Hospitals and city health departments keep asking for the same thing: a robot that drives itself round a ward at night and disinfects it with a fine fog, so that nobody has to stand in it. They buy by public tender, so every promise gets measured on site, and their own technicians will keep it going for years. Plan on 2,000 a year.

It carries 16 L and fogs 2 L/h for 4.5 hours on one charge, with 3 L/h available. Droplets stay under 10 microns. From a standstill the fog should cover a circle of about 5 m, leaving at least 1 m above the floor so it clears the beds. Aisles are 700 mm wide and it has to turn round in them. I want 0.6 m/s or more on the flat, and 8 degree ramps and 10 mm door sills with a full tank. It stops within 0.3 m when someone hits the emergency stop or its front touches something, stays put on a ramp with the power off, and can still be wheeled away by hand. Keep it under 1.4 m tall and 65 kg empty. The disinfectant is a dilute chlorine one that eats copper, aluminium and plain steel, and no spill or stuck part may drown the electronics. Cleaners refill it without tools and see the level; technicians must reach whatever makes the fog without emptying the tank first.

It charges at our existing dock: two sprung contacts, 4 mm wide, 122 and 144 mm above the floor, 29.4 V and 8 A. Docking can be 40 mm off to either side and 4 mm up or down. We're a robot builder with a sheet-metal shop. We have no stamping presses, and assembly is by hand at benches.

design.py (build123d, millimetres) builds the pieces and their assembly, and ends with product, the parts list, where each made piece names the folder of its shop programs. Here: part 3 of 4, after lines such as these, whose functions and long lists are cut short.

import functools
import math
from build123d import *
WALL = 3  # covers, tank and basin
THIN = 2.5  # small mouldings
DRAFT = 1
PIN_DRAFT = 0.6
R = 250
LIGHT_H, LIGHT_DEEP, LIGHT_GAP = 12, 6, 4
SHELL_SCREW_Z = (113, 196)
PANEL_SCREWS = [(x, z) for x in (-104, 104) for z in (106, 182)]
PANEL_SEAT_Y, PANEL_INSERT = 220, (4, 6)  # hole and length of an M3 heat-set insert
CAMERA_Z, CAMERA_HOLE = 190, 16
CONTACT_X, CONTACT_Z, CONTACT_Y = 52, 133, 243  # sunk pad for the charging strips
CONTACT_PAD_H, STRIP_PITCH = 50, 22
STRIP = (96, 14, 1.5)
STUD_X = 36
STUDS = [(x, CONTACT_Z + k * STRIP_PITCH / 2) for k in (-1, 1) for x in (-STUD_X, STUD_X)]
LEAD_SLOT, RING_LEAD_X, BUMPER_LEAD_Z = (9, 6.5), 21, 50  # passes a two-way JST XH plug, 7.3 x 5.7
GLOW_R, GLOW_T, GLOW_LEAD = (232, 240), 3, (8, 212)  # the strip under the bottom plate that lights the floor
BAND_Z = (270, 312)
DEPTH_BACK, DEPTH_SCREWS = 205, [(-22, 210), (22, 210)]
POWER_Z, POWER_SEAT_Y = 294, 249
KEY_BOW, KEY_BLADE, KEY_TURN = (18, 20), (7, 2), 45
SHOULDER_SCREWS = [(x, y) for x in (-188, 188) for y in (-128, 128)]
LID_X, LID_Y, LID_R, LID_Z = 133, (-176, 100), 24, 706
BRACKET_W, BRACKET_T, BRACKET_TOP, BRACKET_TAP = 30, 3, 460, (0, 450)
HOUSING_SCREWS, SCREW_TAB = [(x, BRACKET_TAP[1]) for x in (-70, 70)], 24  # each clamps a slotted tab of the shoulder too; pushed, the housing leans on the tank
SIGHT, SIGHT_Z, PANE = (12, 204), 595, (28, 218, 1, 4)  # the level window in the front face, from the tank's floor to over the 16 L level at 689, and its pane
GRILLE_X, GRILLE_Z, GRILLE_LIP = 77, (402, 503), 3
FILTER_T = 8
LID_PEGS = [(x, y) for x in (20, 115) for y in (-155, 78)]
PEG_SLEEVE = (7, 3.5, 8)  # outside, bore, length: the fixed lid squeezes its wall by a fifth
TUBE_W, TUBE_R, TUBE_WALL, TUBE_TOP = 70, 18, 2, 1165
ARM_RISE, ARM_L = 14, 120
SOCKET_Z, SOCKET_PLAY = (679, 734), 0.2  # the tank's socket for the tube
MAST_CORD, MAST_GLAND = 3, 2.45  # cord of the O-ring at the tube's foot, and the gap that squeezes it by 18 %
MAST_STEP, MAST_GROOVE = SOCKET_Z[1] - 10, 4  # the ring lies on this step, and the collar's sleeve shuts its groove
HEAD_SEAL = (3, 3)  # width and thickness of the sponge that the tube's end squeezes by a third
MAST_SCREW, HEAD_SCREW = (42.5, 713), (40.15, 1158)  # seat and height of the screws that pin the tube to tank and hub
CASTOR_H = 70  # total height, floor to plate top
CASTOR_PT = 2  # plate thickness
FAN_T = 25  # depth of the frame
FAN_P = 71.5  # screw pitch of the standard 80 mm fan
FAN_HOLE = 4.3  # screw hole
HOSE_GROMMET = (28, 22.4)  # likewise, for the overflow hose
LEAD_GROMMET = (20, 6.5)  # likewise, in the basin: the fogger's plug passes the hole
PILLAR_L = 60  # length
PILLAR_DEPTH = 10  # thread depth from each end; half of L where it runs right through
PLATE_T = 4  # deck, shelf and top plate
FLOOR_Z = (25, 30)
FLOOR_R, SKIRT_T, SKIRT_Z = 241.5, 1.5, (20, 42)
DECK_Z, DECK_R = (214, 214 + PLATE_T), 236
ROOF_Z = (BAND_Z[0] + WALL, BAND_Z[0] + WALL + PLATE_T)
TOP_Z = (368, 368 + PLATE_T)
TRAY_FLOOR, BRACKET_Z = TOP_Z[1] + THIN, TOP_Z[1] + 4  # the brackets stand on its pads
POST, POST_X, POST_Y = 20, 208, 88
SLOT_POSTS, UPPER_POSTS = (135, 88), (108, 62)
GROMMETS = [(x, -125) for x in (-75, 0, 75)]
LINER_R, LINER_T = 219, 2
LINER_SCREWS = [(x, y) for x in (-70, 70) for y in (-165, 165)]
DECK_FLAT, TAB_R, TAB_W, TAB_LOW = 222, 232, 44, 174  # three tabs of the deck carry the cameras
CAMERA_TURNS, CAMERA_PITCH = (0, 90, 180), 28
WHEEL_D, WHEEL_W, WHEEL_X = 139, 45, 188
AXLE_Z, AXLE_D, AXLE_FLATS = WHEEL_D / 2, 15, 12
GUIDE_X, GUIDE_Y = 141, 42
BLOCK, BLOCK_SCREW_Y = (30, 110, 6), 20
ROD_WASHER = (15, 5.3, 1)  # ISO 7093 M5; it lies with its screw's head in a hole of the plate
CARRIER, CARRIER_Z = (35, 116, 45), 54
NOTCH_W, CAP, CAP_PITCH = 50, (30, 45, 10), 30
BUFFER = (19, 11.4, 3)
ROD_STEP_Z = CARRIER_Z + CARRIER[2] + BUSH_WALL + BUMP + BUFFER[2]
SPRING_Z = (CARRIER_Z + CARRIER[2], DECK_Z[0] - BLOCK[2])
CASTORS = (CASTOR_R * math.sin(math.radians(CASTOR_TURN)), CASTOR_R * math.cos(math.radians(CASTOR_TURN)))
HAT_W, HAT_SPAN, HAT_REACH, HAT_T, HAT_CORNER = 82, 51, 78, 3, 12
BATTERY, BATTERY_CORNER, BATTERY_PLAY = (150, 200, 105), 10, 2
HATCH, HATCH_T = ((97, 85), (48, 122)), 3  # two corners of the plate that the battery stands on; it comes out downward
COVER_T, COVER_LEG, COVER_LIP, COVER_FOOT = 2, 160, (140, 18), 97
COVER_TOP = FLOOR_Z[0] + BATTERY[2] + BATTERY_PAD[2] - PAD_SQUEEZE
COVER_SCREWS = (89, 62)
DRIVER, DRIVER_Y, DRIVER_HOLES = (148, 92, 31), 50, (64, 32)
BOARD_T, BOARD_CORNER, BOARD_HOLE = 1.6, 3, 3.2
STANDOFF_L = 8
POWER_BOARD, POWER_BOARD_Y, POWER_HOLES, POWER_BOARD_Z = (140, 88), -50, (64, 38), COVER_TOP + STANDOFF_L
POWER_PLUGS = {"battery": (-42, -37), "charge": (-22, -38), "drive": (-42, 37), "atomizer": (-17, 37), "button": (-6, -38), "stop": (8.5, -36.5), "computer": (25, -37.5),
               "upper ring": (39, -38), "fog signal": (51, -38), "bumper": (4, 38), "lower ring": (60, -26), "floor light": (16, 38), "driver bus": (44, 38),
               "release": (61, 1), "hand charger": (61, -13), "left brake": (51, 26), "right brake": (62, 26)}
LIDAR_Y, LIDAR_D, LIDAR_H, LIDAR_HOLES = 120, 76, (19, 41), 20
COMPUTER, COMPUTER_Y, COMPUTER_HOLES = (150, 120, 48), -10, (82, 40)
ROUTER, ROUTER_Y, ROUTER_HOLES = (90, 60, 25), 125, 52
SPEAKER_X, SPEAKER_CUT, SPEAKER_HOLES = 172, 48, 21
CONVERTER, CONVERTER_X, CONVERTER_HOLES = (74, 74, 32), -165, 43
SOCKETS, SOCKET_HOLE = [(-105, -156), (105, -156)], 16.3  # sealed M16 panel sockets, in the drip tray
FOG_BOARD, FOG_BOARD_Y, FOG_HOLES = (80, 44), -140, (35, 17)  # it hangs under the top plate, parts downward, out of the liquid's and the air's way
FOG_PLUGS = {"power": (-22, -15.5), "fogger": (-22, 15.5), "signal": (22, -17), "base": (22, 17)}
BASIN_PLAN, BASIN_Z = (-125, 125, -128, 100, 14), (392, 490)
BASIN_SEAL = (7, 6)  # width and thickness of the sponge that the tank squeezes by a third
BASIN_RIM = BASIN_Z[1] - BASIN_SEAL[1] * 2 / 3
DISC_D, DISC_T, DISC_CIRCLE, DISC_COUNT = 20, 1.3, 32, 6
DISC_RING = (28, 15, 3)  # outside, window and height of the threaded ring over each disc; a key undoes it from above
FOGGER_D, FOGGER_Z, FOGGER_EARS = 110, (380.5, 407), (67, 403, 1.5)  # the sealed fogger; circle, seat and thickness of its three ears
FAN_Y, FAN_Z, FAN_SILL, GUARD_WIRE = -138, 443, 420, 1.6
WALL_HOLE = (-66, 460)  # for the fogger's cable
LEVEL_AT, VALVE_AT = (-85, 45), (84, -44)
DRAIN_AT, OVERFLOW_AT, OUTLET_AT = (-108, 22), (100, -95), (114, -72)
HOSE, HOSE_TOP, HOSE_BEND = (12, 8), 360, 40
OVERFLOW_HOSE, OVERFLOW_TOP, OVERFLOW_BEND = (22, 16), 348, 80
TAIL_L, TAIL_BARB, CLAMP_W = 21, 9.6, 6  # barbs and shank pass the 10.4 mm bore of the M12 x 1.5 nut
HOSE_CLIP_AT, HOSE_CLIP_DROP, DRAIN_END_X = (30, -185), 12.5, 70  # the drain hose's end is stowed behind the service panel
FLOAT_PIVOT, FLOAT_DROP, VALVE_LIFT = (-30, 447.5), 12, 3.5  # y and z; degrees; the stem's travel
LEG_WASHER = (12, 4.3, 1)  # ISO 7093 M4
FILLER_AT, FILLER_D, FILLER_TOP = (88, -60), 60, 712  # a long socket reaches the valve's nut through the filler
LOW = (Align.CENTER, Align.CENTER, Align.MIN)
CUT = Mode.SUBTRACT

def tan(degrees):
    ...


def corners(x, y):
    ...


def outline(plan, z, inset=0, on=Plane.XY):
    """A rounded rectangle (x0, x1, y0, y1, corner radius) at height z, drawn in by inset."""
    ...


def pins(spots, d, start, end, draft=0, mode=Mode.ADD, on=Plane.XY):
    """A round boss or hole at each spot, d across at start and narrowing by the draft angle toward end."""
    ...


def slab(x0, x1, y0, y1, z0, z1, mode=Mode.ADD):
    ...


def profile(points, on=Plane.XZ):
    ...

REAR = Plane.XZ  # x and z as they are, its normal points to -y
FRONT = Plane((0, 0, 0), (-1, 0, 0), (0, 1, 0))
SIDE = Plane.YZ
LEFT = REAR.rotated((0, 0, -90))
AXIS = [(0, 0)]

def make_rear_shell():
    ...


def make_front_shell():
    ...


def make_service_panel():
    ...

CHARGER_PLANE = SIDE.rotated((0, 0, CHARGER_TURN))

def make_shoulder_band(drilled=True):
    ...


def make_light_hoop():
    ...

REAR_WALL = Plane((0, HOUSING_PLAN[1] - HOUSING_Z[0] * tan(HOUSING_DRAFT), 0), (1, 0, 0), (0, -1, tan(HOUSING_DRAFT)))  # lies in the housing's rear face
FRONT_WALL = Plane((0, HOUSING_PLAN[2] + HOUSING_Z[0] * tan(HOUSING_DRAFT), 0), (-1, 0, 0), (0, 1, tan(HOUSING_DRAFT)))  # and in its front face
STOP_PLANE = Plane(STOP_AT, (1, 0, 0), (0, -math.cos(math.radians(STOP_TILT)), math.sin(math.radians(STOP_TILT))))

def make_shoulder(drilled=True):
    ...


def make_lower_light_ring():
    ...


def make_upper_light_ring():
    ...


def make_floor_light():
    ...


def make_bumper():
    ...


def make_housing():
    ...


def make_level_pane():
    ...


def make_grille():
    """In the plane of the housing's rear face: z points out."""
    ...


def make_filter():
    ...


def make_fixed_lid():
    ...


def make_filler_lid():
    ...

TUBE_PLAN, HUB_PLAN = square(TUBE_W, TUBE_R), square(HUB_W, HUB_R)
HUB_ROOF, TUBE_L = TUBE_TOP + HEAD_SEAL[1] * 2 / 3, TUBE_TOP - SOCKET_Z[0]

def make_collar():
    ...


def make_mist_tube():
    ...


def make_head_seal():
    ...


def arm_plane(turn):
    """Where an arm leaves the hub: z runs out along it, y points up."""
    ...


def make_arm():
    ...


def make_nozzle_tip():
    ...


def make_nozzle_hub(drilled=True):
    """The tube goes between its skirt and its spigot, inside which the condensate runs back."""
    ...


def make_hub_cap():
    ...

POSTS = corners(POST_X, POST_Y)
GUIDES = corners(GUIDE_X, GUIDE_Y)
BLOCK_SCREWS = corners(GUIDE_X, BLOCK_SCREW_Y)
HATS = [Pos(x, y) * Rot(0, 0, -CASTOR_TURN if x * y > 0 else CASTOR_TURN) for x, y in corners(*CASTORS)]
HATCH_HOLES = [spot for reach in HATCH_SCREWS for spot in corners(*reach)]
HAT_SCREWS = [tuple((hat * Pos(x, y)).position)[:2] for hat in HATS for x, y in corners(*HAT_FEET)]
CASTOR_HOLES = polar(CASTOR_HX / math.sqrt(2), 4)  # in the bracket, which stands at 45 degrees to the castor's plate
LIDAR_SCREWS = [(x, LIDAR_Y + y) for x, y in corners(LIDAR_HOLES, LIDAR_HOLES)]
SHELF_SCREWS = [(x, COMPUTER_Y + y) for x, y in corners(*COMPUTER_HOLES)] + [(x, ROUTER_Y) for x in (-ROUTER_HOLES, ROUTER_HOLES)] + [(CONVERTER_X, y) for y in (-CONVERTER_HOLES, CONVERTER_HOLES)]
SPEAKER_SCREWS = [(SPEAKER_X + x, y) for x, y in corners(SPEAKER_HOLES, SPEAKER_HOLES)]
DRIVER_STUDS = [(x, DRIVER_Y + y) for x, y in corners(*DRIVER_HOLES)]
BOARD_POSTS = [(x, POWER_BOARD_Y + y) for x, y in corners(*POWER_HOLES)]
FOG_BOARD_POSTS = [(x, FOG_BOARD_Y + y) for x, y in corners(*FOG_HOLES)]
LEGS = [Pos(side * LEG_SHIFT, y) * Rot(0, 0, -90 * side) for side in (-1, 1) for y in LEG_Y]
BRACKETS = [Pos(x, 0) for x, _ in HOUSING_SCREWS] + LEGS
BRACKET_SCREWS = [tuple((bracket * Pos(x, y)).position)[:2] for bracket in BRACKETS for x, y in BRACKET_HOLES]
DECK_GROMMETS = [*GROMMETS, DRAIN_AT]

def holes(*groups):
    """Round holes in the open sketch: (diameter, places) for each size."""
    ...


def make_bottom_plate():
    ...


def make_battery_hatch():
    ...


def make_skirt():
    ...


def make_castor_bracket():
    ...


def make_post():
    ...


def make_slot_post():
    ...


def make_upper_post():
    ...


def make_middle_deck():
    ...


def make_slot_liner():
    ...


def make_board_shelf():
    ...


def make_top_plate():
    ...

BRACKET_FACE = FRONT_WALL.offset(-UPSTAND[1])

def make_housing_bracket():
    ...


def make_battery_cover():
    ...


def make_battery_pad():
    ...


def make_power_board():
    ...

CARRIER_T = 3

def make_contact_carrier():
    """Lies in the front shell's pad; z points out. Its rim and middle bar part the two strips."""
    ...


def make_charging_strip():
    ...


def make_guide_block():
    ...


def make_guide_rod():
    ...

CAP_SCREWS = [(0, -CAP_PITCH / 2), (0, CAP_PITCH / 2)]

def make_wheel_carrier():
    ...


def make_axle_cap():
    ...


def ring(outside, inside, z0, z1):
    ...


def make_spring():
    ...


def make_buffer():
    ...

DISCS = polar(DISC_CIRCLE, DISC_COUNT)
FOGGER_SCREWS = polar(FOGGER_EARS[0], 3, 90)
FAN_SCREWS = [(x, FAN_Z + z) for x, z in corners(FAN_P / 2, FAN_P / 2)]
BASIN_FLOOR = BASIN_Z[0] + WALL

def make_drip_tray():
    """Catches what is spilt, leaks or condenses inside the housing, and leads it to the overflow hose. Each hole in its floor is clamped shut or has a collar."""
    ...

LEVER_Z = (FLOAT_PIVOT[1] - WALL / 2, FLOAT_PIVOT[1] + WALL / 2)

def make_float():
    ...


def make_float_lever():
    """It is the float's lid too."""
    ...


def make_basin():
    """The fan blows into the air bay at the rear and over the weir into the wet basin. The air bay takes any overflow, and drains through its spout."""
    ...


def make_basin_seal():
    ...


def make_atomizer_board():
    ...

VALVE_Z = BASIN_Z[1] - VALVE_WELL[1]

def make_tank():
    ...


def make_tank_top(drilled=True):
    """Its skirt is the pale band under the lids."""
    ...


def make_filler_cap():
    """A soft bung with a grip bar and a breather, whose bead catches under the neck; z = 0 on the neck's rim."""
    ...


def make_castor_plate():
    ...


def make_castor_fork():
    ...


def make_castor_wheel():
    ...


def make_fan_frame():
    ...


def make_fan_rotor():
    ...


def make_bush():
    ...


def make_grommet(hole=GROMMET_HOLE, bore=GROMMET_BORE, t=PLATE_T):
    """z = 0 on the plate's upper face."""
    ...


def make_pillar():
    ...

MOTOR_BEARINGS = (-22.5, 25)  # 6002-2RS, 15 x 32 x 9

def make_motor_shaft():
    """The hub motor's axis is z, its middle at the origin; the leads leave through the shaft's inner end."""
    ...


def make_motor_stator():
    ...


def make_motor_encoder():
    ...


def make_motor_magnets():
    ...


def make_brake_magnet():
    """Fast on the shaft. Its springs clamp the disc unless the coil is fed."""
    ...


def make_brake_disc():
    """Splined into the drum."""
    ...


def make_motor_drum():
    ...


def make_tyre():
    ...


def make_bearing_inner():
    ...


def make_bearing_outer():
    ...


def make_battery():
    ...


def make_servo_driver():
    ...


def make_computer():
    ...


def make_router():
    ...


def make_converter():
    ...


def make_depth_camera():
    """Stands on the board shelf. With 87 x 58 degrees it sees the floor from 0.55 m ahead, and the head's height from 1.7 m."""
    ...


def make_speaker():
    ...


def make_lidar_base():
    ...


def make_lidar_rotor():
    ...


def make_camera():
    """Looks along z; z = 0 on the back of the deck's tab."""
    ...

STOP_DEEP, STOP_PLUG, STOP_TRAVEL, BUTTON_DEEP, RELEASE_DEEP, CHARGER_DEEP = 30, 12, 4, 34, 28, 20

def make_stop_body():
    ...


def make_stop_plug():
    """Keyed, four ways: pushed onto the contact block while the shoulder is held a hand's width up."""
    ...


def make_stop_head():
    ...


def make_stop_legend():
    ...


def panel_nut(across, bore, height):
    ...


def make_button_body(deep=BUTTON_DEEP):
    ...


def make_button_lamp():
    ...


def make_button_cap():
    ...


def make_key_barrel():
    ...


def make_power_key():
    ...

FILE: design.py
def make_charger_socket():
    """For a 5.5 x 2.5 barrel plug; z = 0 on the band."""
    with BuildPart() as socket:
        pins(AXIS, 15, 0, 2, 20)
        pins(AXIS, 12, 0, -12)
        pins(AXIS, 10, -12, -CHARGER_DEEP)
        pins(AXIS, 5.7, 2, -9, mode=CUT)
        pins(AXIS, 2.5, -9, 0)
    return socket.part


def make_socket():
    """Sealed M16 panel socket: its flange and gasket lie under the tray's floor, z = 0."""
    with BuildPart() as socket:
        pins(AXIS, 16, -12, 11.5)
        pins(AXIS, 19, -2.5, 0)
        pins(AXIS, 13.2, 1, 11.5, mode=CUT)
        slab(-1.1, 1.1, 6, 7.2, 1, 11.5, CUT)
    return socket.part


def make_plug():
    with BuildPart() as plug:
        revolve(profile([(0, 1), (6.45, 1), (6.45, 11.5), (8, 11.5), (8, 6), (9.5, 6), (9.5, 15), (8.5, 15), (8.5, 29), (5.5, 32), (5.5, 40), (0, 40)]), Axis.Z)
    return plug.part


DISC_Z = FOGGER_Z[1] - DISC_RING[2] - DISC_T + 1
FOGGER_GLAND = FOGGER_Z[1] + 8


def make_fogger_case():
    """Six self-tuning oscillators, potted in a stainless case that the liquid cools; each disc lies in a silicone boot."""
    circle, seat, t = FOGGER_EARS
    with BuildPart() as case:
        pins(AXIS, FOGGER_D, *FOGGER_Z)
        fillet(case.edges().filter_by(GeomType.CIRCLE), 2)
        with BuildSketch(Plane.XY.offset(seat)):
            with PolarLocations(circle - 8, len(FOGGER_SCREWS), 90):
                SlotCenterToCenter(16, 10)
            holes((3.4, FOGGER_SCREWS))
        extrude(amount=t)
        pins(DISCS, DISC_RING[0], FOGGER_Z[1], DISC_Z + DISC_T, mode=CUT)
        pins(DISCS, DISC_D, DISC_Z + DISC_T, DISC_Z, mode=CUT)
        pins(AXIS, 13, FOGGER_Z[1], FOGGER_GLAND, 10)
    return case.part


def make_disc_ring():
    outside, window, height = DISC_RING
    with BuildPart() as retainer:
        add(ring(outside, window, 0, height))
        slab(-outside, outside, -1, 1, height - 1, height, CUT)  # for the key
    return retainer.part


def make_disc():
    with BuildPart() as disc:
        Cylinder(DISC_D / 2, DISC_T, align=LOW)
    return disc.part

def make_level_switch():
    """Stands on the basin's floor, z = 0, with two floats round the stem: one for a dry basin, one for a level 14 mm under the weir."""
    with BuildPart() as switch:
        revolve(profile([(0, -14), (5, -14), (5, 0), (9, 0), (9, 5), (4, 5), (4, 74), (6, 74), (6, 76), (0, 76)]), Axis.Z)
        for z in (20, 50):
            pins(AXIS, 22, z, z + 18)
    return switch.part


def make_hose_tail():
    """Its flange and gasket lie on the basin's floor, z = 0; the clamp sits behind the upper barb."""
    neck, r, crest = HOSE_TOP - BASIN_FLOOR, HOSE[1] / 2, TAIL_BARB / 2
    barb, end = neck - CLAMP_W - 3, neck - TAIL_L
    with BuildPart() as tail:
        revolve(profile([(2.8, 2), (9, 2), (9, 0), (6, 0), (6, -11), (crest, -12), (crest, neck), (r, neck), (r, barb), (crest, barb), (r, (barb + end) / 2), (crest, (barb + end) / 2), (r - 0.4, end), (2.8, end)]), Axis.Z)
    return tail.part


def hose(size, bend, *points):
    """Along straight runs, bent at each corner."""
    with BuildPart() as tube:
        with BuildLine() as path:
            FilletPolyline(*points, radius=bend)
        with BuildSketch(Plane(points[0])):
            Circle(size[0] / 2)
            Circle(size[1] / 2, mode=CUT)
        sweep(path=path.line)
    return tube.part


DRAIN_END = (DRAIN_END_X, HOSE_CLIP_AT[1], DECK_Z[0] - HOSE_CLIP_DROP)


def make_drain_hose():
    (x, y), (_, rear, z), low = DRAIN_AT, DRAIN_END, DECK_Z[0] - 4 - HOSE_BEND
    return hose(HOSE, HOSE_BEND, (x, y, HOSE_TOP), (x, y, low), (x, rear, low), (-20, rear, z), DRAIN_END)


def make_overflow_hose():
    return hose(OVERFLOW_HOSE, OVERFLOW_BEND, (*OVERFLOW_AT, OVERFLOW_TOP), (*OVERFLOW_AT, 185), (*OUTLET_AT, 100), (*OUTLET_AT, FLOOR_Z[0] - 3))


def make_drain_plug():
    """z = 0 on the hose's end."""
    with BuildPart() as plug:
        revolve(profile([(0, -14), (3.4, -14), (4.7, -8), (4, -8), (4.7, -3), (4, -3), (4, 0), (8, 0), (8, 3), (4, 4), (4, 10), (7, 12), (0, 12)]), Axis.Z)
    return plug.part


def make_hose_clamp(d=HOSE[0]):
    with BuildPart() as clamp:
        add(ring(d + 0.8, d - 0.4, 0, CLAMP_W))
        slab(-2, 2, -d / 2 - 0.1, -d / 2 - 3, 0, CLAMP_W)  # its ear, as crimped
    return clamp.part


def make_hose_clip():
    """Its foot stands on z = 0; the hose lies along x."""
    with BuildPart() as clip:
        slab(-7, 7, -6, 6, 0, HOSE_CLIP_DROP - 4)
        pins([(0, HOSE_CLIP_DROP)], HOSE[0] + 3.6, -7, 7, on=SIDE)
        pins([(0, HOSE_CLIP_DROP)], HOSE[0] - 0.2, -7, 7, mode=CUT, on=SIDE)
        slab(-7, 7, -4.5, 4.5, HOSE_CLIP_DROP, 2 * HOSE_CLIP_DROP, CUT)
        pins(AXIS, 8.2, 4, HOSE_CLIP_DROP, mode=CUT)
        pins(AXIS, 4.4, 0, 4, mode=CUT)
    return clip.part


def make_mast_seal():
    """As it lies round the tube."""
    with BuildPart() as seal:
        with BuildSketch(Plane.XZ):
            with Locations((TUBE_W / 2 + MAST_GLAND / 2, 0)):
                Circle(MAST_CORD / 2)
        sweep(path=outline(TUBE_PLAN, 0, -MAST_GLAND / 2).wire())
    return seal.part


def make_fan_guard():
    eyes, t = corners(FAN_P / 2, FAN_P / 2), GUARD_WIRE
    with BuildPart() as guard:
        with BuildSketch(Plane.XY.offset(t / 2)):
            for d in range(76, 0, -14):
                Circle(d / 2)
                Circle(d / 2 - t, mode=CUT)
            for turn in (45, 135):
                Rectangle(FAN_P * math.sqrt(2) - 7.4, t, rotation=turn)
        extrude(amount=t)
        pins(eyes, 8.6, 0, t)
        pins(eyes, FAN_HOLE, 0, t, mode=CUT)
    return guard.part


TERMINAL = (0.8, 10, 12)  # thickness, and where its barrel stands and ends


def make_ring_terminal():
    t, reach, top = TERMINAL
    with BuildPart() as terminal:
        with BuildSketch():
            SlotCenterPoint((reach / 2, 0), (reach, 0), 8)
            Circle(2.15, mode=CUT)
        extrude(amount=t)
        pins([(reach, 0)], 5.6, t, top)
    return terminal.part


VALVE_SEAT, VALVE_END, STEM_D, STEM_END = 11, -24, 2, LEVER_Z[1] - VALVE_Z


def make_valve_body():
    """Hangs under the tank's floor, z = 0, with its seat on top; the liquid leaves by the cross hole over the stem's guide."""
    guide = VALVE_END + 8
    with BuildPart() as body:
        revolve(profile([(3, VALVE_SEAT), (7, VALVE_SEAT), (7, 0), (11, 0), (11, -4), (6, -4), (6, guide - 2), (3, VALVE_END), (1.05, VALVE_END), (1.05, guide), (3, guide)]), Axis.Z)
        pins([(0, guide + 3)], 5, -7, 7, mode=CUT, on=SIDE)
    return body.part


def make_valve_poppet():
    """Its disc lies on the seat, and the collar on its stem ends the lift."""
    with BuildPart() as poppet:
        pins(AXIS, STEM_D, VALVE_SEAT, STEM_END + STEM_D / 2)
        with Locations((0, 0, STEM_END + STEM_D / 2)):
            Sphere(STEM_D / 2)
        pins(AXIS, 11, VALVE_SEAT, VALVE_SEAT + 2)
        pins(AXIS, 4, VALVE_END - VALVE_LIFT, VALVE_END - VALVE_LIFT - 1)
    return poppet.part


# ---- Standard fasteners
def screw(d, length, head, height, key, dome=0):
    """Head on z = 0, shank down; key: the hexagon socket across flats, or 0 for a cross recess."""
    with BuildPart() as part:
        with BuildSketch(Plane.XZ):
            with BuildLine():
                rim = (head / 2, height * (1 - dome) if dome else height - 0.1 * d)
                top = (head * 0.25 if dome else head / 2 - 0.1 * d, height)
                Polyline(top, (0, height), (0, -length), (0.38 * d, -length), (d / 2, 0.12 * d - length), (d / 2, 0), (head / 2, 0), rim)
                RadiusArc(rim, top, -0.6 * head) if dome else Line(rim, top)
            make_face()
        revolve(axis=Axis.Z)
        with BuildSketch(Plane.XY.offset(height)):
            if key:
                RegularPolygon(key / 2, 6, major_radius=False)
            else:
                Rectangle(0.8 * d, 0.22 * d)
                Rectangle(0.22 * d, 0.8 * d)
        extrude(amount=-0.55 * height, mode=CUT)
    return part.part


def cap_screw(d, length):
    return screw(d, length, {4: 7, 6: 10}[d], d, d - 1)


def button_screw(d, length):
    return screw(d, length, {3: 5.7, 4: 7.6, 5: 9.5, 6: 10.5}[d], 0.55 * d, {3: 2, 4: 2.5, 5: 3, 6: 4}[d], 0.85)


def tapping_screw(d, length):
    return screw(d, length, 1.9 * d, 0.83 * d, 0, 0.45)


def lock_nut(d):
    across, height, collar, top = {4: (7, 3.2, 6.6, 5), 6: (10, 5.2, 9.4, 7)}[d]
    with BuildPart() as nut:
        add(panel_nut(across, d, height))
        pins(AXIS, collar, height, top, 18)
        pins(AXIS, d, height, top, mode=CUT)
    return nut.part


def plain_pin(d, length):
    with BuildPart() as pin:
        Cylinder(d / 2, length, align=LOW)
        chamfer(pin.edges().group_by(Axis.Z)[-1], 0.1 * d)
    return pin.part


# ======================================================================== Assembly
FLIP = Rot(180, 0, 0)


def at(spots, z, on=Plane.XY):
    return [on.location * Pos(x, y, z) for x, y in spots]


def under(spots, z):
    return [place * FLIP for place in at(spots, z)]


def copies(places, piece):
    return [place * piece for place in places]


def names(piece, *numbers):
    """Copies of a piece: the first so many, or from one number to another."""
    first, last = (1, *numbers)[-2:]
    return [f"{piece}-{k}" for k in range(first, last + 1)]


def cable(d, *corners_, colour="black rubber", start_on="frame"):
    """A cable along straight runs, bent at each corner on 3.3 diameters."""
    points, through = [Vector(p) for p in corners_], []
    ways = [(b - a).normalized() for a, b in zip(points, points[1:])]
    through.append((points[0], ways[0]))
    for point, a, b in zip(points[1:], ways, ways[1:]):
        back = 3.3 * d * tan(a.get_angle(b) / 2)
        through += [(point - a * back, a), (point + b * back, b)]
    through.append((points[-1], ways[-1]))
    through = [stop for k, stop in enumerate(through) if k in (0, len(through) - 1) or (stop[0] - through[k - 1][0]).length > 3]
    return {"d": d, "finish": colour, "through": [[start_on if k == 0 else "frame", [round(v, 2) for v in p], [round(v, 3) for v in way]] for k, (p, way) in enumerate(through)]}


SIDES = {"left": -1, "right": 1}
MOTORS = [Pos(side * WHEEL_X, 0, AXLE_Z) * Rot(0, side * 90, 0) for side in SIDES.values()]
MOTOR_SEATS = [motor * Pos(0, 0, z) for motor in MOTORS for z in MOTOR_BEARINGS]
CARRIERS = [(-GUIDE_X, 0), (GUIDE_X, 0)]
CAP_Z = AXLE_Z + AXLE_FLATS / 2
BLOCK_TOP = FLOOR_Z[1] + BLOCK[2]
CASTOR_PLATES = [hat * Pos(0, 0, CASTOR_H) * Rot(0, 0, 45) for hat in HATS]
CASTOR_PLACES = [place * Rot(0, 0, 90) for place in at(corners(*CASTORS), CASTOR_H)]
CAMERAS = [Rot(0, 0, turn) * SIDE.location * Pos(0, CAMERA_Z, TAB_R - PLATE_T) for turn in CAMERA_TURNS]
STRIPS = [(0, CONTACT_Z + k * STRIP_PITCH / 2) for k in (-1, 1)]
STRIP_FACE = CONTACT_Y + CARRIER_T + STRIP[2]
BUTTON, RELEASE = (on.location * Pos(0, POWER_Z, POWER_SEAT_Y) for on in (REAR, LEFT))
KEY = BUTTON * Rot(0, 0, KEY_TURN)
CHARGER_SEAT = R - (BAND_Z[1] - POWER_Z - 8) * tan(PIN_DRAFT)
CHARGER = CHARGER_PLANE.location * Pos(0, POWER_Z, CHARGER_SEAT)
LEG_SEATS = [leg * BRACKET_FACE.location * Pos(*BRACKET_TAP, WALL) for leg in LEGS]
FAN = REAR.location * Pos(0, FAN_Z, -FAN_Y)
FOG_BOARD_Z = TOP_Z[1] - STANDOFF_L
VALVE = Pos(*VALVE_AT, VALVE_Z)
SUNK = Pos(0, *FLOAT_PIVOT) * Rot(-FLOAT_DROP, 0, 0) * Pos(0, *FLOAT_PIVOT).inverse()  # in the dry basin the float lies on its rib and holds the valve open
VALVE_OPEN = (FLOAT_PIVOT[0] - VALVE_AT[1]) * tan(FLOAT_DROP) + (WALL + STEM_D) / 2 * (1 / math.cos(math.radians(FLOAT_DROP)) - 1)
STUD_NUT_Y = CONTACT_Y - WALL - 3.2
TERMINALS = [REAR.location * Pos(-STUD_X, z, -STUD_NUT_Y) for _, z in STRIPS]
BASIN_BACK = -BASIN_PLAN[2] - (BASIN_RIM - WALL_HOLE[1]) * tan(DRAFT)
ARMS = [arm_plane(turn) for turn in range(0, 360, 90)]

if __name__ == "__main__":
    buffer, bush, block, m6, m5, m4, m3 = make_buffer(), make_bush(), make_guide_block(), button_screw(6, 12), button_screw(5, 10), button_screw(4, 8), button_screw(3, 8)
    nut_m4, small_tapping, nut_22 = panel_nut(7, 4, 3.2), tapping_screw(2.9, 9.5), panel_nut(25, 22, 3)
    assembly = Compound(children=[
        Pos(0, 0, FLOOR_Z[0]) * make_bottom_plate(),  # Bottom plate-1
        Pos(0, 0, SKIRT_Z[0]) * make_skirt(),  # Skirt-1
        Pos(0, 0, FLOOR_Z[0]) * make_floor_light(),  # Floor light-1
        Pos(*GLOW_LEAD, FLOOR_Z[1]) * make_grommet(t=FLOOR_Z[1] - FLOOR_Z[0]),  # Floor grommet-1
        Pos(*OUTLET_AT, FLOOR_Z[1]) * make_grommet(*HOSE_GROMMET, FLOOR_Z[1] - FLOOR_Z[0]),  # Outlet grommet-1
        *copies(HATS, make_castor_bracket()),  # Castor bracket
        *copies(CASTOR_PLATES, make_castor_plate()),  # Castor plate
        *copies(CASTOR_PLACES, make_castor_fork()),  # Castor fork
        *copies(CASTOR_PLACES, make_castor_wheel()),  # Castor wheel
        *copies([hat * place for hat in HATS for place in under(CASTOR_HOLES, CASTOR_H - CASTOR_PT)], button_screw(6, 14)),  # Castor screw
        *copies([hat * place for hat in HATS for place in at(CASTOR_HOLES, CASTOR_H + HAT_T)], lock_nut(6)),  # Castor nut
        *copies(at(HAT_SCREWS, FLOOR_Z[1] + HAT_T) + at(corners(*COVER_SCREWS), FLOOR_Z[1] + COVER_T) + under(HATCH_HOLES, FLOOR_Z[0] - HATCH_T), button_screw(5, 8)),  # Foot screw
        *copies([Pos(x, y, FLOOR_Z[1]) * Rot(0, 0, 180 * (y > 0)) for x, y in POSTS], make_post()),  # Post
        *copies(under(POSTS, FLOOR_Z[0]) + at(POSTS, DECK_Z[1]) + under(corners(*SLOT_POSTS), DECK_Z[0]) + at(corners(*SLOT_POSTS), ROOF_Z[1])
                + under(corners(*UPPER_POSTS), ROOF_Z[0]) + at(corners(*UPPER_POSTS), TOP_Z[1]), m6),  # Post screw
        *copies(at(CARRIERS, FLOOR_Z[1]) + under(CARRIERS, DECK_Z[0]), block),  # Guide block
        *copies(at(GUIDES, BLOCK_TOP), make_guide_rod()),  # Guide rod
        *copies(under(GUIDES, FLOOR_Z[1]) + at(GUIDES, DECK_Z[0]), ring(*ROD_WASHER[:2], 0, ROD_WASHER[2])),  # Rod washer
        *copies(under(GUIDES, FLOOR_Z[1] - ROD_WASHER[2]) + at(GUIDES, DECK_Z[0] + ROD_WASHER[2]), m5),  # Rod screw
        *copies(under(BLOCK_SCREWS, FLOOR_Z[0]) + at(BLOCK_SCREWS, DECK_Z[1]), m5),  # Block screw
        *copies(at(GUIDES, BLOCK_TOP) + at(GUIDES, ROD_STEP_Z - BUFFER[2]), buffer),  # Buffer
        *copies(at(GUIDES, SPRING_Z[0]), make_spring()),  # Spring
        *copies(at(CARRIERS, CARRIER_Z), make_wheel_carrier()),  # Wheel carrier
        *copies(under(GUIDES, CARRIER_Z) + at(GUIDES, SPRING_Z[0]), bush),  # Bush
        *copies(at(CARRIERS, CAP_Z), make_axle_cap()),  # Axle cap
        *copies(at([(x, y) for x, _ in CARRIERS for _, y in CAP_SCREWS], CAP_Z + CAP[2]), cap_screw(6, 25)),  # Cap screw
        *copies(MOTORS, make_motor_shaft()),  # Hub motor shaft
        *copies(MOTORS, make_motor_stator()),  # Hub motor stator
        *copies(MOTORS, make_motor_encoder()),  # Hub motor encoder
        *copies(MOTORS, make_motor_magnets()),  # Hub motor magnets
        *copies(MOTORS, make_brake_magnet()),  # Hub brake magnet
        *copies(MOTORS, make_brake_disc()),  # Hub brake disc
        *copies(MOTORS, make_motor_drum()),  # Hub motor drum
        *copies(MOTORS, make_tyre()),  # Tyre
        *copies(MOTOR_SEATS, make_bearing_inner()),  # Hub bearing inner
        *copies(MOTOR_SEATS, make_bearing_outer()),  # Hub bearing outer
        Pos(0, 0, FLOOR_Z[0] - HATCH_T) * make_battery_hatch(),  # Battery hatch-1
        Pos(0, 0, FLOOR_Z[0]) * make_battery(),  # Battery-1
        Pos(0, 0, FLOOR_Z[0] + BATTERY[2]) * make_battery_pad(),  # Battery pad-1
        Location() * make_battery_cover(),  # Battery cover-1
        *copies(at(DRIVER_STUDS, COVER_TOP), plain_pin(4, 12)),  # Driver stud
        Pos(0, DRIVER_Y, COVER_TOP + COVER_T) * make_servo_driver(),  # Servo driver-1
        *copies(at(DRIVER_STUDS, COVER_TOP + COVER_T + 3) + [place * Pos(0, 0, TERMINAL[0]) for place in TERMINALS], lock_nut(4)),  # Lock nut
        *copies(at(BOARD_POSTS, COVER_TOP) + under(FOG_BOARD_POSTS, TOP_Z[1]), ring(4.2, 3, 0, STANDOFF_L)),  # Board standoff
        Pos(0, POWER_BOARD_Y, POWER_BOARD_Z) * make_power_board(),  # Power board-1
        *copies(at(BOARD_POSTS, POWER_BOARD_Z + BOARD_T) + under(FOG_BOARD_POSTS, FOG_BOARD_Z - BOARD_T), button_screw(3, 6)),  # Board screw
        Pos(0, 0, DECK_Z[0]) * make_middle_deck(),  # Middle deck-1
        Pos(0, 0, DECK_Z[1]) * make_slot_liner(),  # Slot liner-1
        *copies(at(corners(*SLOT_POSTS), DECK_Z[1]), make_slot_post()),  # Slot post
        *copies(at(DECK_GROMMETS, DECK_Z[1]) + at(DECK_GROMMETS, ROOF_Z[1]), make_grommet()),  # Grommet
        *copies([Pos(*OVERFLOW_AT, z) for z in (DECK_Z[1], ROOF_Z[1])], make_grommet(*HOSE_GROMMET)),  # Hose grommet
        Pos(*HOSE_CLIP_AT, DECK_Z[0]) * FLIP * make_hose_clip(),  # Hose clip-1
        Pos(0, LIDAR_Y, DECK_Z[1]) * make_lidar_base(),  # Lidar base-1
        Pos(0, LIDAR_Y, DECK_Z[1]) * make_lidar_rotor(),  # Lidar rotor-1
        *copies(CAMERAS, make_camera()),  # Camera
        *copies(under(LIDAR_SCREWS, DECK_Z[0]) + [camera * Pos(k * CAMERA_PITCH / 2, 0, PLATE_T) for camera in CAMERAS for k in (-1, 1)] + under(SPEAKER_SCREWS, ROOF_Z[0] - 3)
                + under(DEPTH_SCREWS, ROOF_Z[0]), m3),  # Screw M3
        *copies(at(LINER_SCREWS, DECK_Z[1] + LINER_T) + at(SHELF_SCREWS, ROOF_Z[1] + 3) + under([HOSE_CLIP_AT], DECK_Z[0] - 4)
                + [seat * Pos(0, 0, LEG_WASHER[2]) for seat in LEG_SEATS], m4),  # Screw M4
        Location() * make_rear_shell(),  # Rear shell-1
        Location() * make_front_shell(),  # Front shell-1
        *copies([place for on in (REAR, FRONT) for place in at([(x, z) for x in (-POST_X, POST_X) for z in SHELL_SCREW_Z], POST_Y + POST / 2 + WALL, on)]
                + at(SHOULDER_SCREWS, ROOF_Z[1] + PILLAR_L + WALL), cap_screw(4, 10)),  # Cover screw
        Location() * make_service_panel(),  # Service panel-1
        *copies(at(PANEL_SCREWS, PANEL_SEAT_Y, REAR), ring(PANEL_INSERT[0], 3, -PANEL_INSERT[1], 0)),  # Panel insert
        *copies(at(PANEL_SCREWS, PANEL_SEAT_Y + WALL, REAR), m3),  # Panel screw
        FRONT.location * Pos(0, CONTACT_Z, CONTACT_Y) * make_contact_carrier(),  # Contact carrier-1
        *copies(at(STRIPS, CONTACT_Y + CARRIER_T, FRONT), make_charging_strip()),  # Charging strip
        *copies([place * FLIP for place in at(STUDS, STRIP_FACE, FRONT)], plain_pin(4, 20)),  # Strip stud
        *copies(at(STUDS, STUD_NUT_Y, FRONT), nut_m4),  # Nut
        *copies(TERMINALS, make_ring_terminal()),  # Ring terminal
        Location() * make_bumper(),  # Bumper-1
        Location() * make_lower_light_ring(),  # Lower light ring-1
        Pos(0, 0, ROOF_Z[0]) * make_board_shelf(),  # Board shelf-1
        Location() * make_shoulder_band(),  # Shoulder band-1
        *copies(at(SHOULDER_SCREWS, ROOF_Z[1]), make_pillar()),  # Pillar
        *copies(under(SHOULDER_SCREWS, BAND_Z[0]), button_screw(4, 12)),  # Band screw
        *copies(at(corners(*UPPER_POSTS), ROOF_Z[1]), make_upper_post()),  # Upper post
        Pos(0, COMPUTER_Y, ROOF_Z[1]) * make_computer(),  # Computer-1
        Pos(0, ROUTER_Y, ROOF_Z[1]) * make_router(),  # Router-1
        Pos(CONVERTER_X, 0, ROOF_Z[1]) * Rot(0, 0, 90) * make_converter(),  # Converter-1
        Location() * make_depth_camera(),  # Depth camera-1
        Pos(SPEAKER_X, 0, ROOF_Z[0]) * make_speaker(),  # Speaker-1
        BUTTON * make_button_body(),  # Power switch body-1
        BUTTON * make_button_lamp(),  # Power switch lamp-1
        KEY * make_key_barrel(),  # Power switch barrel-1
        KEY * make_power_key(),  # Power key-1
        BUTTON * Pos(0, 0, -WALL - 3) * nut_22,  # Power switch nut-1
        RELEASE * make_button_body(RELEASE_DEEP),  # Release button body-1
        RELEASE * make_button_lamp(),  # Release button lamp-1
        RELEASE * make_button_cap(),  # Release button cap-1
        RELEASE * Pos(0, 0, -WALL - 3) * nut_22,  # Release button nut-1
        CHARGER * make_charger_socket(),  # Charger socket-1
        CHARGER * Pos(0, 0, -WALL - 2.8) * panel_nut(14, 12, 2.5),  # Charger socket nut-1
        Pos(0, 0, TOP_Z[0]) * make_top_plate(),  # Top plate-1
        Location() * make_drip_tray(),  # Drip tray-1
        *copies(BRACKETS, make_housing_bracket()),  # Housing bracket
        *copies(at(BRACKET_SCREWS, BRACKET_Z + BRACKET_T) + at(HOUSING_SCREWS, 0, FRONT_WALL), button_screw(4, 12)),  # Bracket screw
        *copies(at(SOCKETS, TOP_Z[1]), make_socket()),  # Socket
        *copies(at(SOCKETS, TRAY_FLOOR), panel_nut(18, 16, 2)),  # Socket nut
        *copies(at(SOCKETS, TOP_Z[1]), make_plug()),  # Plug
        Location() * make_basin(),  # Basin-1
        Location() * make_fogger_case(),  # Fogger case-1
        *copies(at(DISCS, DISC_Z), make_disc()),  # Piezo disc
        *copies(at(DISCS, DISC_Z + DISC_T), make_disc_ring()),  # Disc ring
        Pos(0, FOG_BOARD_Y, FOG_BOARD_Z) * FLIP * make_atomizer_board(),  # Atomizer board-1
        *copies(at(FOGGER_SCREWS, sum(FOGGER_EARS[1:])) + [on.location * Pos(0, z, seat) for on, (seat, z) in ((REAR, MAST_SCREW), (FRONT, HEAD_SCREW))], small_tapping),  # Tapping screw
        REAR.location * Pos(*WALL_HOLE, BASIN_BACK) * make_grommet(*LEAD_GROMMET, WALL),  # Lead grommet-1
        FAN * make_fan_frame(),  # Fan frame-1
        FAN * make_fan_rotor(),  # Fan rotor-1
        FAN * Pos(0, 0, FAN_T) * make_fan_guard(),  # Fan guard-1
        *copies(at(FAN_SCREWS, FAN_T + GUARD_WIRE - FAN_Y, REAR), tapping_screw(3.5, 35)),  # Fan screw
        Pos(*LEVEL_AT, BASIN_FLOOR) * make_level_switch(),  # Level switch-1
        Pos(*LEVEL_AT, BASIN_Z[0] - 4) * panel_nut(14, 10, 4),  # Level switch nut-1
        SUNK * make_float(),  # Float-1
        SUNK * make_float_lever(),  # Float lever-1
        Pos(*DRAIN_AT, BASIN_FLOOR) * make_hose_tail(),  # Hose tail-1
        Pos(*DRAIN_AT, BASIN_Z[0] - 5) * panel_nut(17, 12, 5),  # Hose tail nut-1
        Location() * make_drain_hose(),  # Drain hose-1
        Location() * make_overflow_hose(),  # Overflow hose-1
        Pos(*DRAIN_AT, HOSE_TOP - CLAMP_W - 2) * make_hose_clamp(),  # Hose clamp-1
        Pos(*OVERFLOW_AT, OVERFLOW_TOP - CLAMP_W - 4) * make_hose_clamp(OVERFLOW_HOSE[0]),  # Overflow clamp-1
        Pos(DRAIN_END) * Rot(0, 90, 0) * make_drain_plug(),  # Drain plug-1
        Pos(0, 0, (BASIN_RIM + BASIN_Z[1] - BASIN_SEAL[1]) / 2) * make_basin_seal(),  # Basin seal-1
        Location() * make_tank(),  # Tank-1
        *copies(LEG_SEATS, ring(*LEG_WASHER[:2], 0, LEG_WASHER[2])),  # Leg washer
        VALVE * make_valve_body(),  # Float valve body-1
        VALVE * Pos(0, 0, VALVE_OPEN) * make_valve_poppet(),  # Float valve poppet-1
        VALVE * Pos(0, 0, WALL) * panel_nut(19, 14, 5),  # Float valve nut-1
        Location() * make_tank_top(),  # Tank top-1
        Pos(*FILLER_AT, FILLER_TOP) * make_filler_cap(),  # Filler cap-1
        Location() * make_housing(),  # Housing-1
        FRONT_WALL.location * Pos(0, SIGHT_Z, -WALL - PANE[2]) * make_level_pane(),  # Level pane-1
        Pos(0, 0, BAND_Z[1]) * Rot(0, 0, math.degrees(RING_LEAD_X / (R - LIGHT_DEEP))) * make_light_hoop(),  # Light hoop-1
        Location() * make_upper_light_ring(),  # Upper light ring-1
        Location() * make_shoulder(),  # Shoulder-1
        STOP_PLANE.location * make_stop_body(),  # Stop button body-1
        STOP_PLANE.location * make_stop_head(),  # Stop button head-1
        STOP_PLANE.location * make_stop_plug(),  # Stop button plug-1
        STOP_PLANE.location * make_stop_legend(),  # Stop button disc-1
        STOP_PLANE.location * Pos(0, 0, -WALL - 3) * nut_22,  # Stop button nut-1
        REAR_WALL.location * make_grille(),  # Grille-1
        REAR_WALL.location * Pos(0, sum(GRILLE_Z) / 2, -THIN - FILTER_T) * make_filter(),  # Filter-1
        *copies(at([(-x, y) for x, y in LID_PEGS], LID_Z), ring(*PEG_SLEEVE[:2], 0, PEG_SLEEVE[2])),  # Peg sleeve
        Location() * make_fixed_lid(),  # Fixed lid-1
        Location() * make_filler_lid(),  # Filler lid-1
        Pos(0, 0, SOCKET_Z[0]) * make_mist_tube(),  # Mist tube-1
        Pos(0, 0, MAST_STEP + MAST_CORD / 2) * make_mast_seal(),  # Mast seal-1
        Pos(0, 0, (TUBE_TOP + HUB_ROOF - HEAD_SEAL[1]) / 2) * make_head_seal(),  # Head seal-1

        Location() * make_collar(),  # Collar-1
        Location() * make_nozzle_hub(),  # Nozzle hub-1
        *copies([arm.location for arm in ARMS], make_arm()),  # Arm
        *copies([arm.offset(ARM_L).location for arm in ARMS], make_nozzle_tip()),  # Nozzle tip
        Location() * make_hub_cap(),  # Hub cap-1
    ])

    def made(name, material, finish, **more):
        return {name: {"folder": name.lower().replace(" ", "_"), "material": material, "finish": finish, **more}}

    def unit(bought, *parts):
        """The parts of a bought unit: (name, material, finish, grams) and any threads."""
        return {name: {"bought": bought, "material": material, "finish": finish, "grams": grams, **({"threads": threads} if threads else {})} for name, material, finish, grams, *threads in parts}

    def stainless(name, standard, finish="stainless steel"):
        """A2, because of the disinfectant. Screws in tapped metal are set with medium thread locker; those that pass a cover or the liner have a dry nylon patch instead."""
        return {name: {"bought": standard, "material": "stainless steel 304", "finish": finish}}

    def thread(male, d, pitch, z0, z1, x=0, y=0):
        return {"male": male, "d": d, "pitch": pitch, "from": [x, y, z0], "to": [x, y, z1]}

    def put(which, way=(0, 0, 1), travel=60):
        return {"put": [which] if isinstance(which, str) else which, "from": list(way), "travel": travel}

    def group(name, first, *steps):
        return {"group": name, "steps": [{"put": [first] if isinstance(first, str) else first}, *steps]}

    def hinge(name, on, where, axis, **more):
        return {"name": name, "type": "hinge", "on": on, "moves": name, "at": list(where), "axis": list(axis), **more}

    def slide(name, where, axis, span, **more):
        return {"name": name, "type": "slide", "on": "frame", "moves": name, "at": list(where), "axis": list(axis), "range": span, **more}

    def power(plug, z=POWER_BOARD_Z + BOARD_T):
        x, y = POWER_PLUGS[plug]
        return (x, POWER_BOARD_Y + y, z)

    def fog(plug, z=FOG_BOARD_Z - BOARD_T):
        x, y = FOG_PLUGS[plug]
        return (x, FOG_BOARD_Y - y, z)

    def to_board(plug, z):
        return power(plug, z), power(plug)

    def down_to_board(plug, dx, dy, top, z):
        """From above the shelf through a pair of grommets to the power board."""
        x, y = dx, GROMMETS[0][1] + dy
        return (x, y, top), (x, y, z), *to_board(plug, z)

    def up_to_computer(dx, dy, low, z):
        x, y = GROMMETS[2][0] + dx, GROMMETS[2][1] + dy
        return (x, y, low), (x, y, z), (x - 20, y + 20, z), (x - 20, COMPUTER_BACK, z)

    def level_lead(side, colour):
        """One of the level switch's three wires, round the fogger's well to the right plug."""
        z, (x, y) = 381 + side, SOCKETS[1]
        run = [(*LEVEL_AT, BASIN_FLOOR - 14), (*LEVEL_AT, 376), (-68, 53, 376), (-40, 72, z), (60, 72, z), (78, 20, z), (78, -140, z), (84, y, 424 + 1.5 * side), (x, y, 424 + 1.5 * side), (x, y, PLUG_TOP)]
        return cable(1.5, *[(x + 1.3 * side, y - 1.3 * side, z) for x, y, z in run], colour=colour)

    def behind(place, depth):
        return (place * Pos(0, 0, -depth)).position

    STEEL, ALLOY, BLACK, WHITE = "mild steel S235", "aluminium 6061-T6", "black paint", "white plastic"
    DOWN, BACK, AHEAD, LEFTWARD, RIGHTWARD = (0, 0, -1), (0, -1, 0), (0, 1, 0), (-1, 0, 0), (1, 0, 0)
    COMPUTER_BACK, DRIVER_TOP, PLUG_TOP = COMPUTER_Y - COMPUTER[1] / 2, COVER_TOP + COVER_T + DRIVER[2], TOP_Z[1] + 40
    motor_fixed = [[f"Hub motor shaft-{k}", f"Hub motor stator-{k}", f"Hub motor encoder-{k}", f"Hub brake magnet-{k}", *names("Hub bearing inner", 2 * k - 1, 2 * k)] for k in (1, 2)]
    motor_turning = [[f"Hub motor drum-{k}", f"Hub motor magnets-{k}", f"Hub brake disc-{k}", f"Tyre-{k}", *names("Hub bearing outer", 2 * k - 1, 2 * k)] for k in (1, 2)]
    castors = list(enumerate(corners(*CASTORS), 1))
    stop_axis = STOP_PLANE.z_dir

    product = {
        "name": "Disinfectant fogging robot",
        "yearly": 2000,
        "pieces": {
            **made("Bottom plate", STEEL, BLACK), **made("Skirt", STEEL, BLACK), **made("Castor bracket", STEEL, "zinc steel"), **made("Post", STEEL, "zinc steel"),
            **made("Middle deck", STEEL, BLACK), **made("Slot liner", "ABS", "black plastic"), **made("Slot post", "free-cutting steel 11SMnPb30", "black zinc steel"),
            **made("Board shelf", STEEL, BLACK), **made("Upper post", "free-cutting steel 11SMnPb30", "black zinc steel"), **made("Top plate", STEEL, BLACK), **made("Housing bracket", STEEL, "zinc steel"),
            **made("Battery cover", "steel DC01", "zinc steel"), **made("Battery hatch", STEEL, BLACK), **made("Battery pad", "foam", "black foam"), **made("Power board", "FR4", "green"),
            **made("Guide block", STEEL, "zinc steel"), **made("Guide rod", "steel C45", "chrome"), **made("Wheel carrier", ALLOY, "aluminium"), **made("Axle cap", STEEL, "zinc steel"),
            **made("Spring", "stainless steel 304", "stainless steel"), **made("Buffer", "rubber NBR", "black rubber"),
            **made("Rear shell", "ABS", WHITE), **made("Front shell", "ABS", WHITE), **made("Service panel", "ABS", WHITE), **made("Shoulder band", "ABS", WHITE), **made("Shoulder", "ABS", WHITE),
            **made("Light hoop", "aluminium 5052-H32", "aluminium"), **made("Level pane", "PC", "clear"), **made("Contact carrier", "PC", "black plastic"), **made("Charging strip", "brass C260", "nickel"),
            **made("Drip tray", "PP", "black plastic"), **made("Float", "PP", WHITE), **made("Float lever", "PP", WHITE),
            **made("Basin", "PP", "light grey plastic"), **made("Basin seal", "foam", "black foam"), **made("Atomizer board", "FR4", "green"), **made("Head seal", "foam", "black foam"),
            **made("Tank", "PP", "#e4e6e4 plastic"), **made("Tank top", "PP", "#e4e6e4 plastic"), **made("Filler cap", "silicone", "blue rubber"),  # tank and top are natural PP: the level shows through them
            **made("Housing", "ABS", WHITE), **made("Grille", "ABS", WHITE), **made("Filter", "foam", "black foam"), **made("Fixed lid", "ABS", "black plastic"), **made("Filler lid", "ABS", "black plastic"),
            **made("Collar", "PP", WHITE), **made("Mist tube", "PVC", WHITE), **made("Nozzle hub", "PP", WHITE), **made("Hub cap", "PP", WHITE), **made("Arm", "PP", WHITE), **made("Nozzle tip", "PP", WHITE),
            **unit("brushless hub motor 24 V 100 W, 4 N m at 5 A, 200 rpm, with spring-applied brake 5 N m, 139 mm tyre, 4096-count encoder, IP54",
                   ("Hub motor shaft", "steel", "steel", 120), ("Hub motor stator", "electrical steel with copper windings", "copper", 1450), ("Hub motor encoder", "FR4", "green", 10),
                   ("Hub motor magnets", "neodymium", "nickel", 210), ("Hub motor drum", "aluminium with a steel ring", "black paint", 830), ("Tyre", "rubber", "black rubber", 260),
                   ("Hub brake magnet", "steel with a copper coil", "zinc steel", 480), ("Hub brake disc", "steel with friction linings", "dark grey paint", 70),
                   ("Hub bearing inner", "bearing steel", "steel", 10), ("Hub bearing outer", "bearing steel", "steel", 20)),
            **unit("swivel castor, top plate 60 x 60, 50 x 20 rubber, 40 kg",
                   ("Castor plate", "zinc steel", "zinc steel", 86), ("Castor fork", "zinc steel", "zinc steel", 93), ("Castor wheel", "rubber", "grey", 33)),
            **unit("flanged composite bush 12 x 14 x 12, flange 20", ("Bush", "mild steel strip with sintered bronze and PTFE lining", "tin-plated steel", 4.88)),
            **unit("lithium-ion battery pack 24 V 45 Ah, 7S, with protection board and thermistor", ("Battery", "lithium-ion cells in a sleeve", "blue plastic", 6000)),
            **unit("two-axis servo driver for hub motors, 24 V, 2 x 15 A, RS-485, with enable input and a 24 V 2 A brake output", ("Servo driver", "aluminium", "black paint", 450)),
            **unit("fanless navigation computer 12 V 15 W with inertial sensor", ("Computer", "aluminium", "dark grey paint", 950)),
            **unit("Wi-Fi router 12 V 3 W", ("Router", "aluminium", "grey paint", 170)),
            **unit("potted buck-boost converter, 18 to 36 V in, 24 V 10 A out", ("Converter", "aluminium", "aluminium", 300)),
            **unit("USB depth camera 5 V 2 W, 87 x 58 degrees, 0.2 to 4 m", ("Depth camera", "aluminium", "black paint", 90, *[thread(False, 3, 0.5, ROOF_Z[1], ROOF_Z[1] + 6, x, y) for x, y in DEPTH_SCREWS])),
            **unit("loudspeaker 52 mm, 8 ohm, 5 W", ("Speaker", "zinc steel", "zinc steel", 106)),
            **unit("360 degree lidar 5 V 2 W, 10 Hz, with its own motor",
                   ("Lidar base", "PC", "black plastic", 120, *[thread(False, 3, 0.5, 0, 7, x, y) for x, y in corners(LIDAR_HOLES, LIDAR_HOLES)]), ("Lidar rotor", "PC", "black plastic", 70)),
            **unit("USB marker camera 5 V 1 W", ("Camera", "aluminium", "black paint", 35, *[thread(False, 3, 0.5, 0, -7, k * CAMERA_PITCH / 2) for k in (-1, 1)])),
            **unit("pressure-sensitive safety edge 24 x 10, 780 long, self-adhesive", ("Bumper", "rubber EPDM", "black rubber", 170)),
            **unit("constant-current LED strip light in polyurethane, 24 V (30 at most) 6 W, blue, 12 x 6, wedge back, self-adhesive", ("Lower light ring", "polyurethane rubber", "#c8d2ff plastic", 120)),
            **unit("constant-current LED strip light in polyurethane, 24 V (30 at most) 6 W, blue, 12 x 6, self-adhesive", ("Upper light ring", "polyurethane rubber", "#c8d2ff plastic", 130)),
            **unit("constant-current LED strip light in polyurethane, 24 V (30 at most) 4 W, blue, 8 x 3, side-bending, self-adhesive", ("Floor light", "polyurethane rubber", "#5a50ff plastic", 45)),
            **unit("key switch 22 mm, off and on, 5 A, green ring light 24 V (30 at most), with its key",
                   ("Power switch body", "stainless steel 304", "stainless steel", 28, thread(True, 22, 1, 0, -16)), ("Power switch lamp", "PC", "#20e0a0 plastic", 1),
                   ("Power switch barrel", "stainless steel 304", "#0f7a5a paint", 10), ("Power key", "nickel brass", "blackened steel", 6), ("Power switch nut", "nickel brass", "nickel", 5, thread(False, 22, 1, 0, 3))),
            **unit("latching push button 22 mm, 1 NO and 1 NC, 3 A, amber ring light 24 V (30 at most), IP65",
                   ("Release button body", "stainless steel 304", "stainless steel", 25, thread(True, 22, 1, 0, -16)), ("Release button lamp", "PC", "#f0a020 plastic", 1),
                   ("Release button cap", "stainless steel 304", "stainless steel", 4), ("Release button nut", "nickel brass", "nickel", 5, thread(False, 22, 1, 0, 3))),
            **unit("sealed DC panel socket M12 for a 5.5 x 2.5 barrel plug, 36 V 5 A",
                   ("Charger socket", "nickel brass", "nickel", 9, thread(True, 12, 1, 0, -12)), ("Charger socket nut", "nickel brass", "nickel", 1.2, thread(False, 12, 1, 0, 2.5))),
            **unit("low-profile emergency stop 22 mm, 32 mm head, twist release, 2 NC, 3 A, with a keyed plug",
                   ("Stop button body", "stainless steel 304", "stainless steel", 30, thread(True, 22, 1, 0, -15)), ("Stop button head", "aluminium", "red paint", 12),
                   ("Stop button plug", "PA66", "black plastic", 4), ("Stop button disc", "PC", "#d8c060 plastic", 1), ("Stop button nut", "nickel brass", "nickel", 5, thread(False, 22, 1, 0, 3))),
            **unit("keyed M16 panel socket with gasket, IP67, 10 A, 2 ways on the left and 5 on the right", ("Socket", "zinc alloy", "nickel", 12, thread(True, 16, 1, 0, 11.5)), ("Socket nut", "nickel brass", "nickel", 1.4, thread(False, 16, 1, 0, 2))),
            **unit("keyed M16 cable plug with screwed ring, IP67, 10 A, 2 ways on the left and 5 on the right", ("Plug", "zinc alloy", "nickel", 23, thread(False, 16, 1, 6, 11.5))),
            **unit("axial fan with brushless motor, 80 x 80 x 25, 24 V 5 W, 4800 rpm, 100 m3/h, 100 Pa, IP55", ("Fan frame", "pbt, glass-filled", "black plastic", 43.5), ("Fan rotor", "pbt, glass-filled, on a steel ring magnet", "dark grey plastic", 30)),
            **unit("submersible six-head ultrasonic fogger 24 V 130 W, 1.7 MHz, 3 L/h, potted, IP68, with dry-run cut-off and exchangeable 20 mm discs",
                   ("Fogger case", "stainless steel 316", "stainless steel", 560), ("Piezo disc", "ceramic", "#d8d0b8 paint", 3), ("Disc ring", "stainless steel 316", "stainless steel", 10)),
            **unit("bulkhead hose tail M12, PP, barbed for an 8 mm hose, with FKM gasket",
                   ("Hose tail", "PP", WHITE, 3, thread(True, 12, 1.5, 0, -11)), ("Hose tail nut", "PP", WHITE, 1, thread(False, 12, 1.5, 0, 5))),
            **unit("float level switch M10, PP, two floats, with FKM gasket, 0.5 A",
                   ("Level switch", "PP", WHITE, 16, thread(True, 10, 1.5, 0, -14)), ("Level switch nut", "PP", WHITE, 1, thread(False, 10, 1.5, 0, 4))),
            **unit("self-closing tank valve M14, PP, 6 mm bore, with a stainless spring of 0.2 N, FKM seat and gasket",
                   ("Float valve body", "PP", WHITE, 4, thread(True, 14, 1.5, 0, VALVE_SEAT)), ("Float valve poppet", "PP", WHITE, 0.4), ("Float valve nut", "PP", WHITE, 1, thread(False, 14, 1.5, 0, 5))),
            **unit("wire guard for an 80 mm fan", ("Fan guard", "stainless steel 304", "stainless steel", 14)),
            **unit("EPDM hose 8 x 12, 550 long", ("Drain hose", "rubber EPDM", "black rubber", 40)), **unit("EPDM hose 16 x 22, 330 long", ("Overflow hose", "rubber EPDM", "black rubber", 68)),
            **unit("barbed stopper for an 8 mm hose", ("Drain plug", "PP", "red plastic", 2)),
            **{name: {"bought": f"stainless ear clamp, 6 wide, crimped round a {d} mm hose", "material": "stainless steel 304", "finish": "stainless steel", "grams": grams, "flexible": True}
               for name, d, grams in (("Hose clamp", HOSE[0], 1.5), ("Overflow clamp", OVERFLOW_HOSE[0], 2.5))},
            **unit("screw-on snap clip for a 12 mm hose", ("Hose clip", "nylon", "black plastic", 2)), **unit("crimp ring terminal M4, 2.5 mm2, bent 90 degrees", ("Ring terminal", "copper", "tin", 1.5)),
            **unit("O-ring 75 x 3, silicone 50 Shore A, stretched round the tube", ("Mast seal", "silicone", "white rubber", 2)),
            **unit("silicone sleeve 3.5 x 7, 8 long", ("Peg sleeve", "silicone", "white rubber", 0.3)),
            **unit("hexagon standoff M4 x 60, female-female, 7 across flats, brass",
                   ("Pillar", "brass", "brass", 20, thread(False, 4, 0.7, 0, PILLAR_DEPTH), thread(False, 4, 0.7, PILLAR_L, PILLAR_L - PILLAR_DEPTH))),
            **unit("rubber grommet for a 20 mm hole, 20 x 15, 4 mm panel", ("Grommet", "rubber", "black rubber", 2.2)),
            **unit("rubber grommet for a 20 mm hole, 20 x 15, 5 mm panel", ("Floor grommet", "rubber", "black rubber", 2.4)),
            **unit("rubber grommet for a 28 mm hole, 28 x 22.4, 4 mm panel", ("Hose grommet", "rubber", "black rubber", 3)),
            **unit("rubber grommet for a 28 mm hole, 28 x 22.4, 5 mm panel", ("Outlet grommet", "rubber", "black rubber", 3.3)),
            **unit("split rubber grommet for a 20 mm hole, 20 x 6.5, 3 mm panel", ("Lead grommet", "rubber EPDM", "black rubber", 2.6)),
            **unit("large washer ISO7093 M5, 15 x 1, A2", ("Rod washer", "stainless steel 304", "stainless steel", 1.2)), **unit("large washer ISO7093 M4, 12 x 1, A2", ("Leg washer", "stainless steel 304", "stainless steel", 0.8)),
            **stainless("Castor screw", "ISO7380 M6x14"), **stainless("Castor nut", "ISO7040 M6"), **stainless("Foot screw", "ISO7380 M5x8"), **stainless("Post screw", "ISO7380 M6x12"), **stainless("Rod screw", "ISO7380 M5x10"),
            **stainless("Cap screw", "ISO4762 M6x25"), **stainless("Board screw", "ISO7380 M3x6"), **stainless("Screw M3", "ISO7380 M3x8"), **stainless("Screw M4", "ISO7380 M4x8"),
            **stainless("Cover screw", "ISO4762 M4x10"), **stainless("Band screw", "ISO7380 M4x12"), **stainless("Panel screw", "ISO7380 M3x8", "blackened steel"), **stainless("Tapping screw", "TAPPING 2.9x9.5"),
            **stainless("Block screw", "ISO7380 M5x10"), **stainless("Fan screw", "TAPPING 3.5x35"), **stainless("Bracket screw", "ISO7380 M4x12"), **stainless("Nut", "ISO4032 M4"), **stainless("Lock nut", "ISO10511 M4"),
            "Driver stud": {"bought": "STUD M4x12"}, "Strip stud": {"bought": "STUD M4x20"}, "Panel insert": {"bought": "INSERT M3x6"}, "Board standoff": {"bought": "STANDOFF M3x8"},
        },
        "bodies": {
            "frame": ["Bottom plate-1"],
            **{f"{side} suspension": [f"Wheel carrier-{k}", f"Axle cap-{k}", *names("Cap screw", 2 * k - 1, 2 * k), *names("Bush", 2 * k - 1, 2 * k), *names("Bush", 2 * k + 3, 2 * k + 4), *motor_fixed[k - 1]]
               for k, side in enumerate(SIDES, 1)},
            **{f"{side} wheel": motor_turning[k] for k, side in enumerate(SIDES)},
            **{f"castor {k} swivel": [f"Castor fork-{k}"] for k, _ in castors},
            **{f"castor {k} wheel": [f"Castor wheel-{k}"] for k, _ in castors},
            "lidar": ["Lidar rotor-1"], "fan": ["Fan rotor-1"], "float": ["Float lever-1", "Float-1"], "tank valve": ["Float valve poppet-1"], "filler lid": ["Filler lid-1"],
            "stop button": ["Stop button head-1"], "power key": ["Power switch barrel-1", "Power key-1"], "brake release": ["Release button cap-1"],
        },
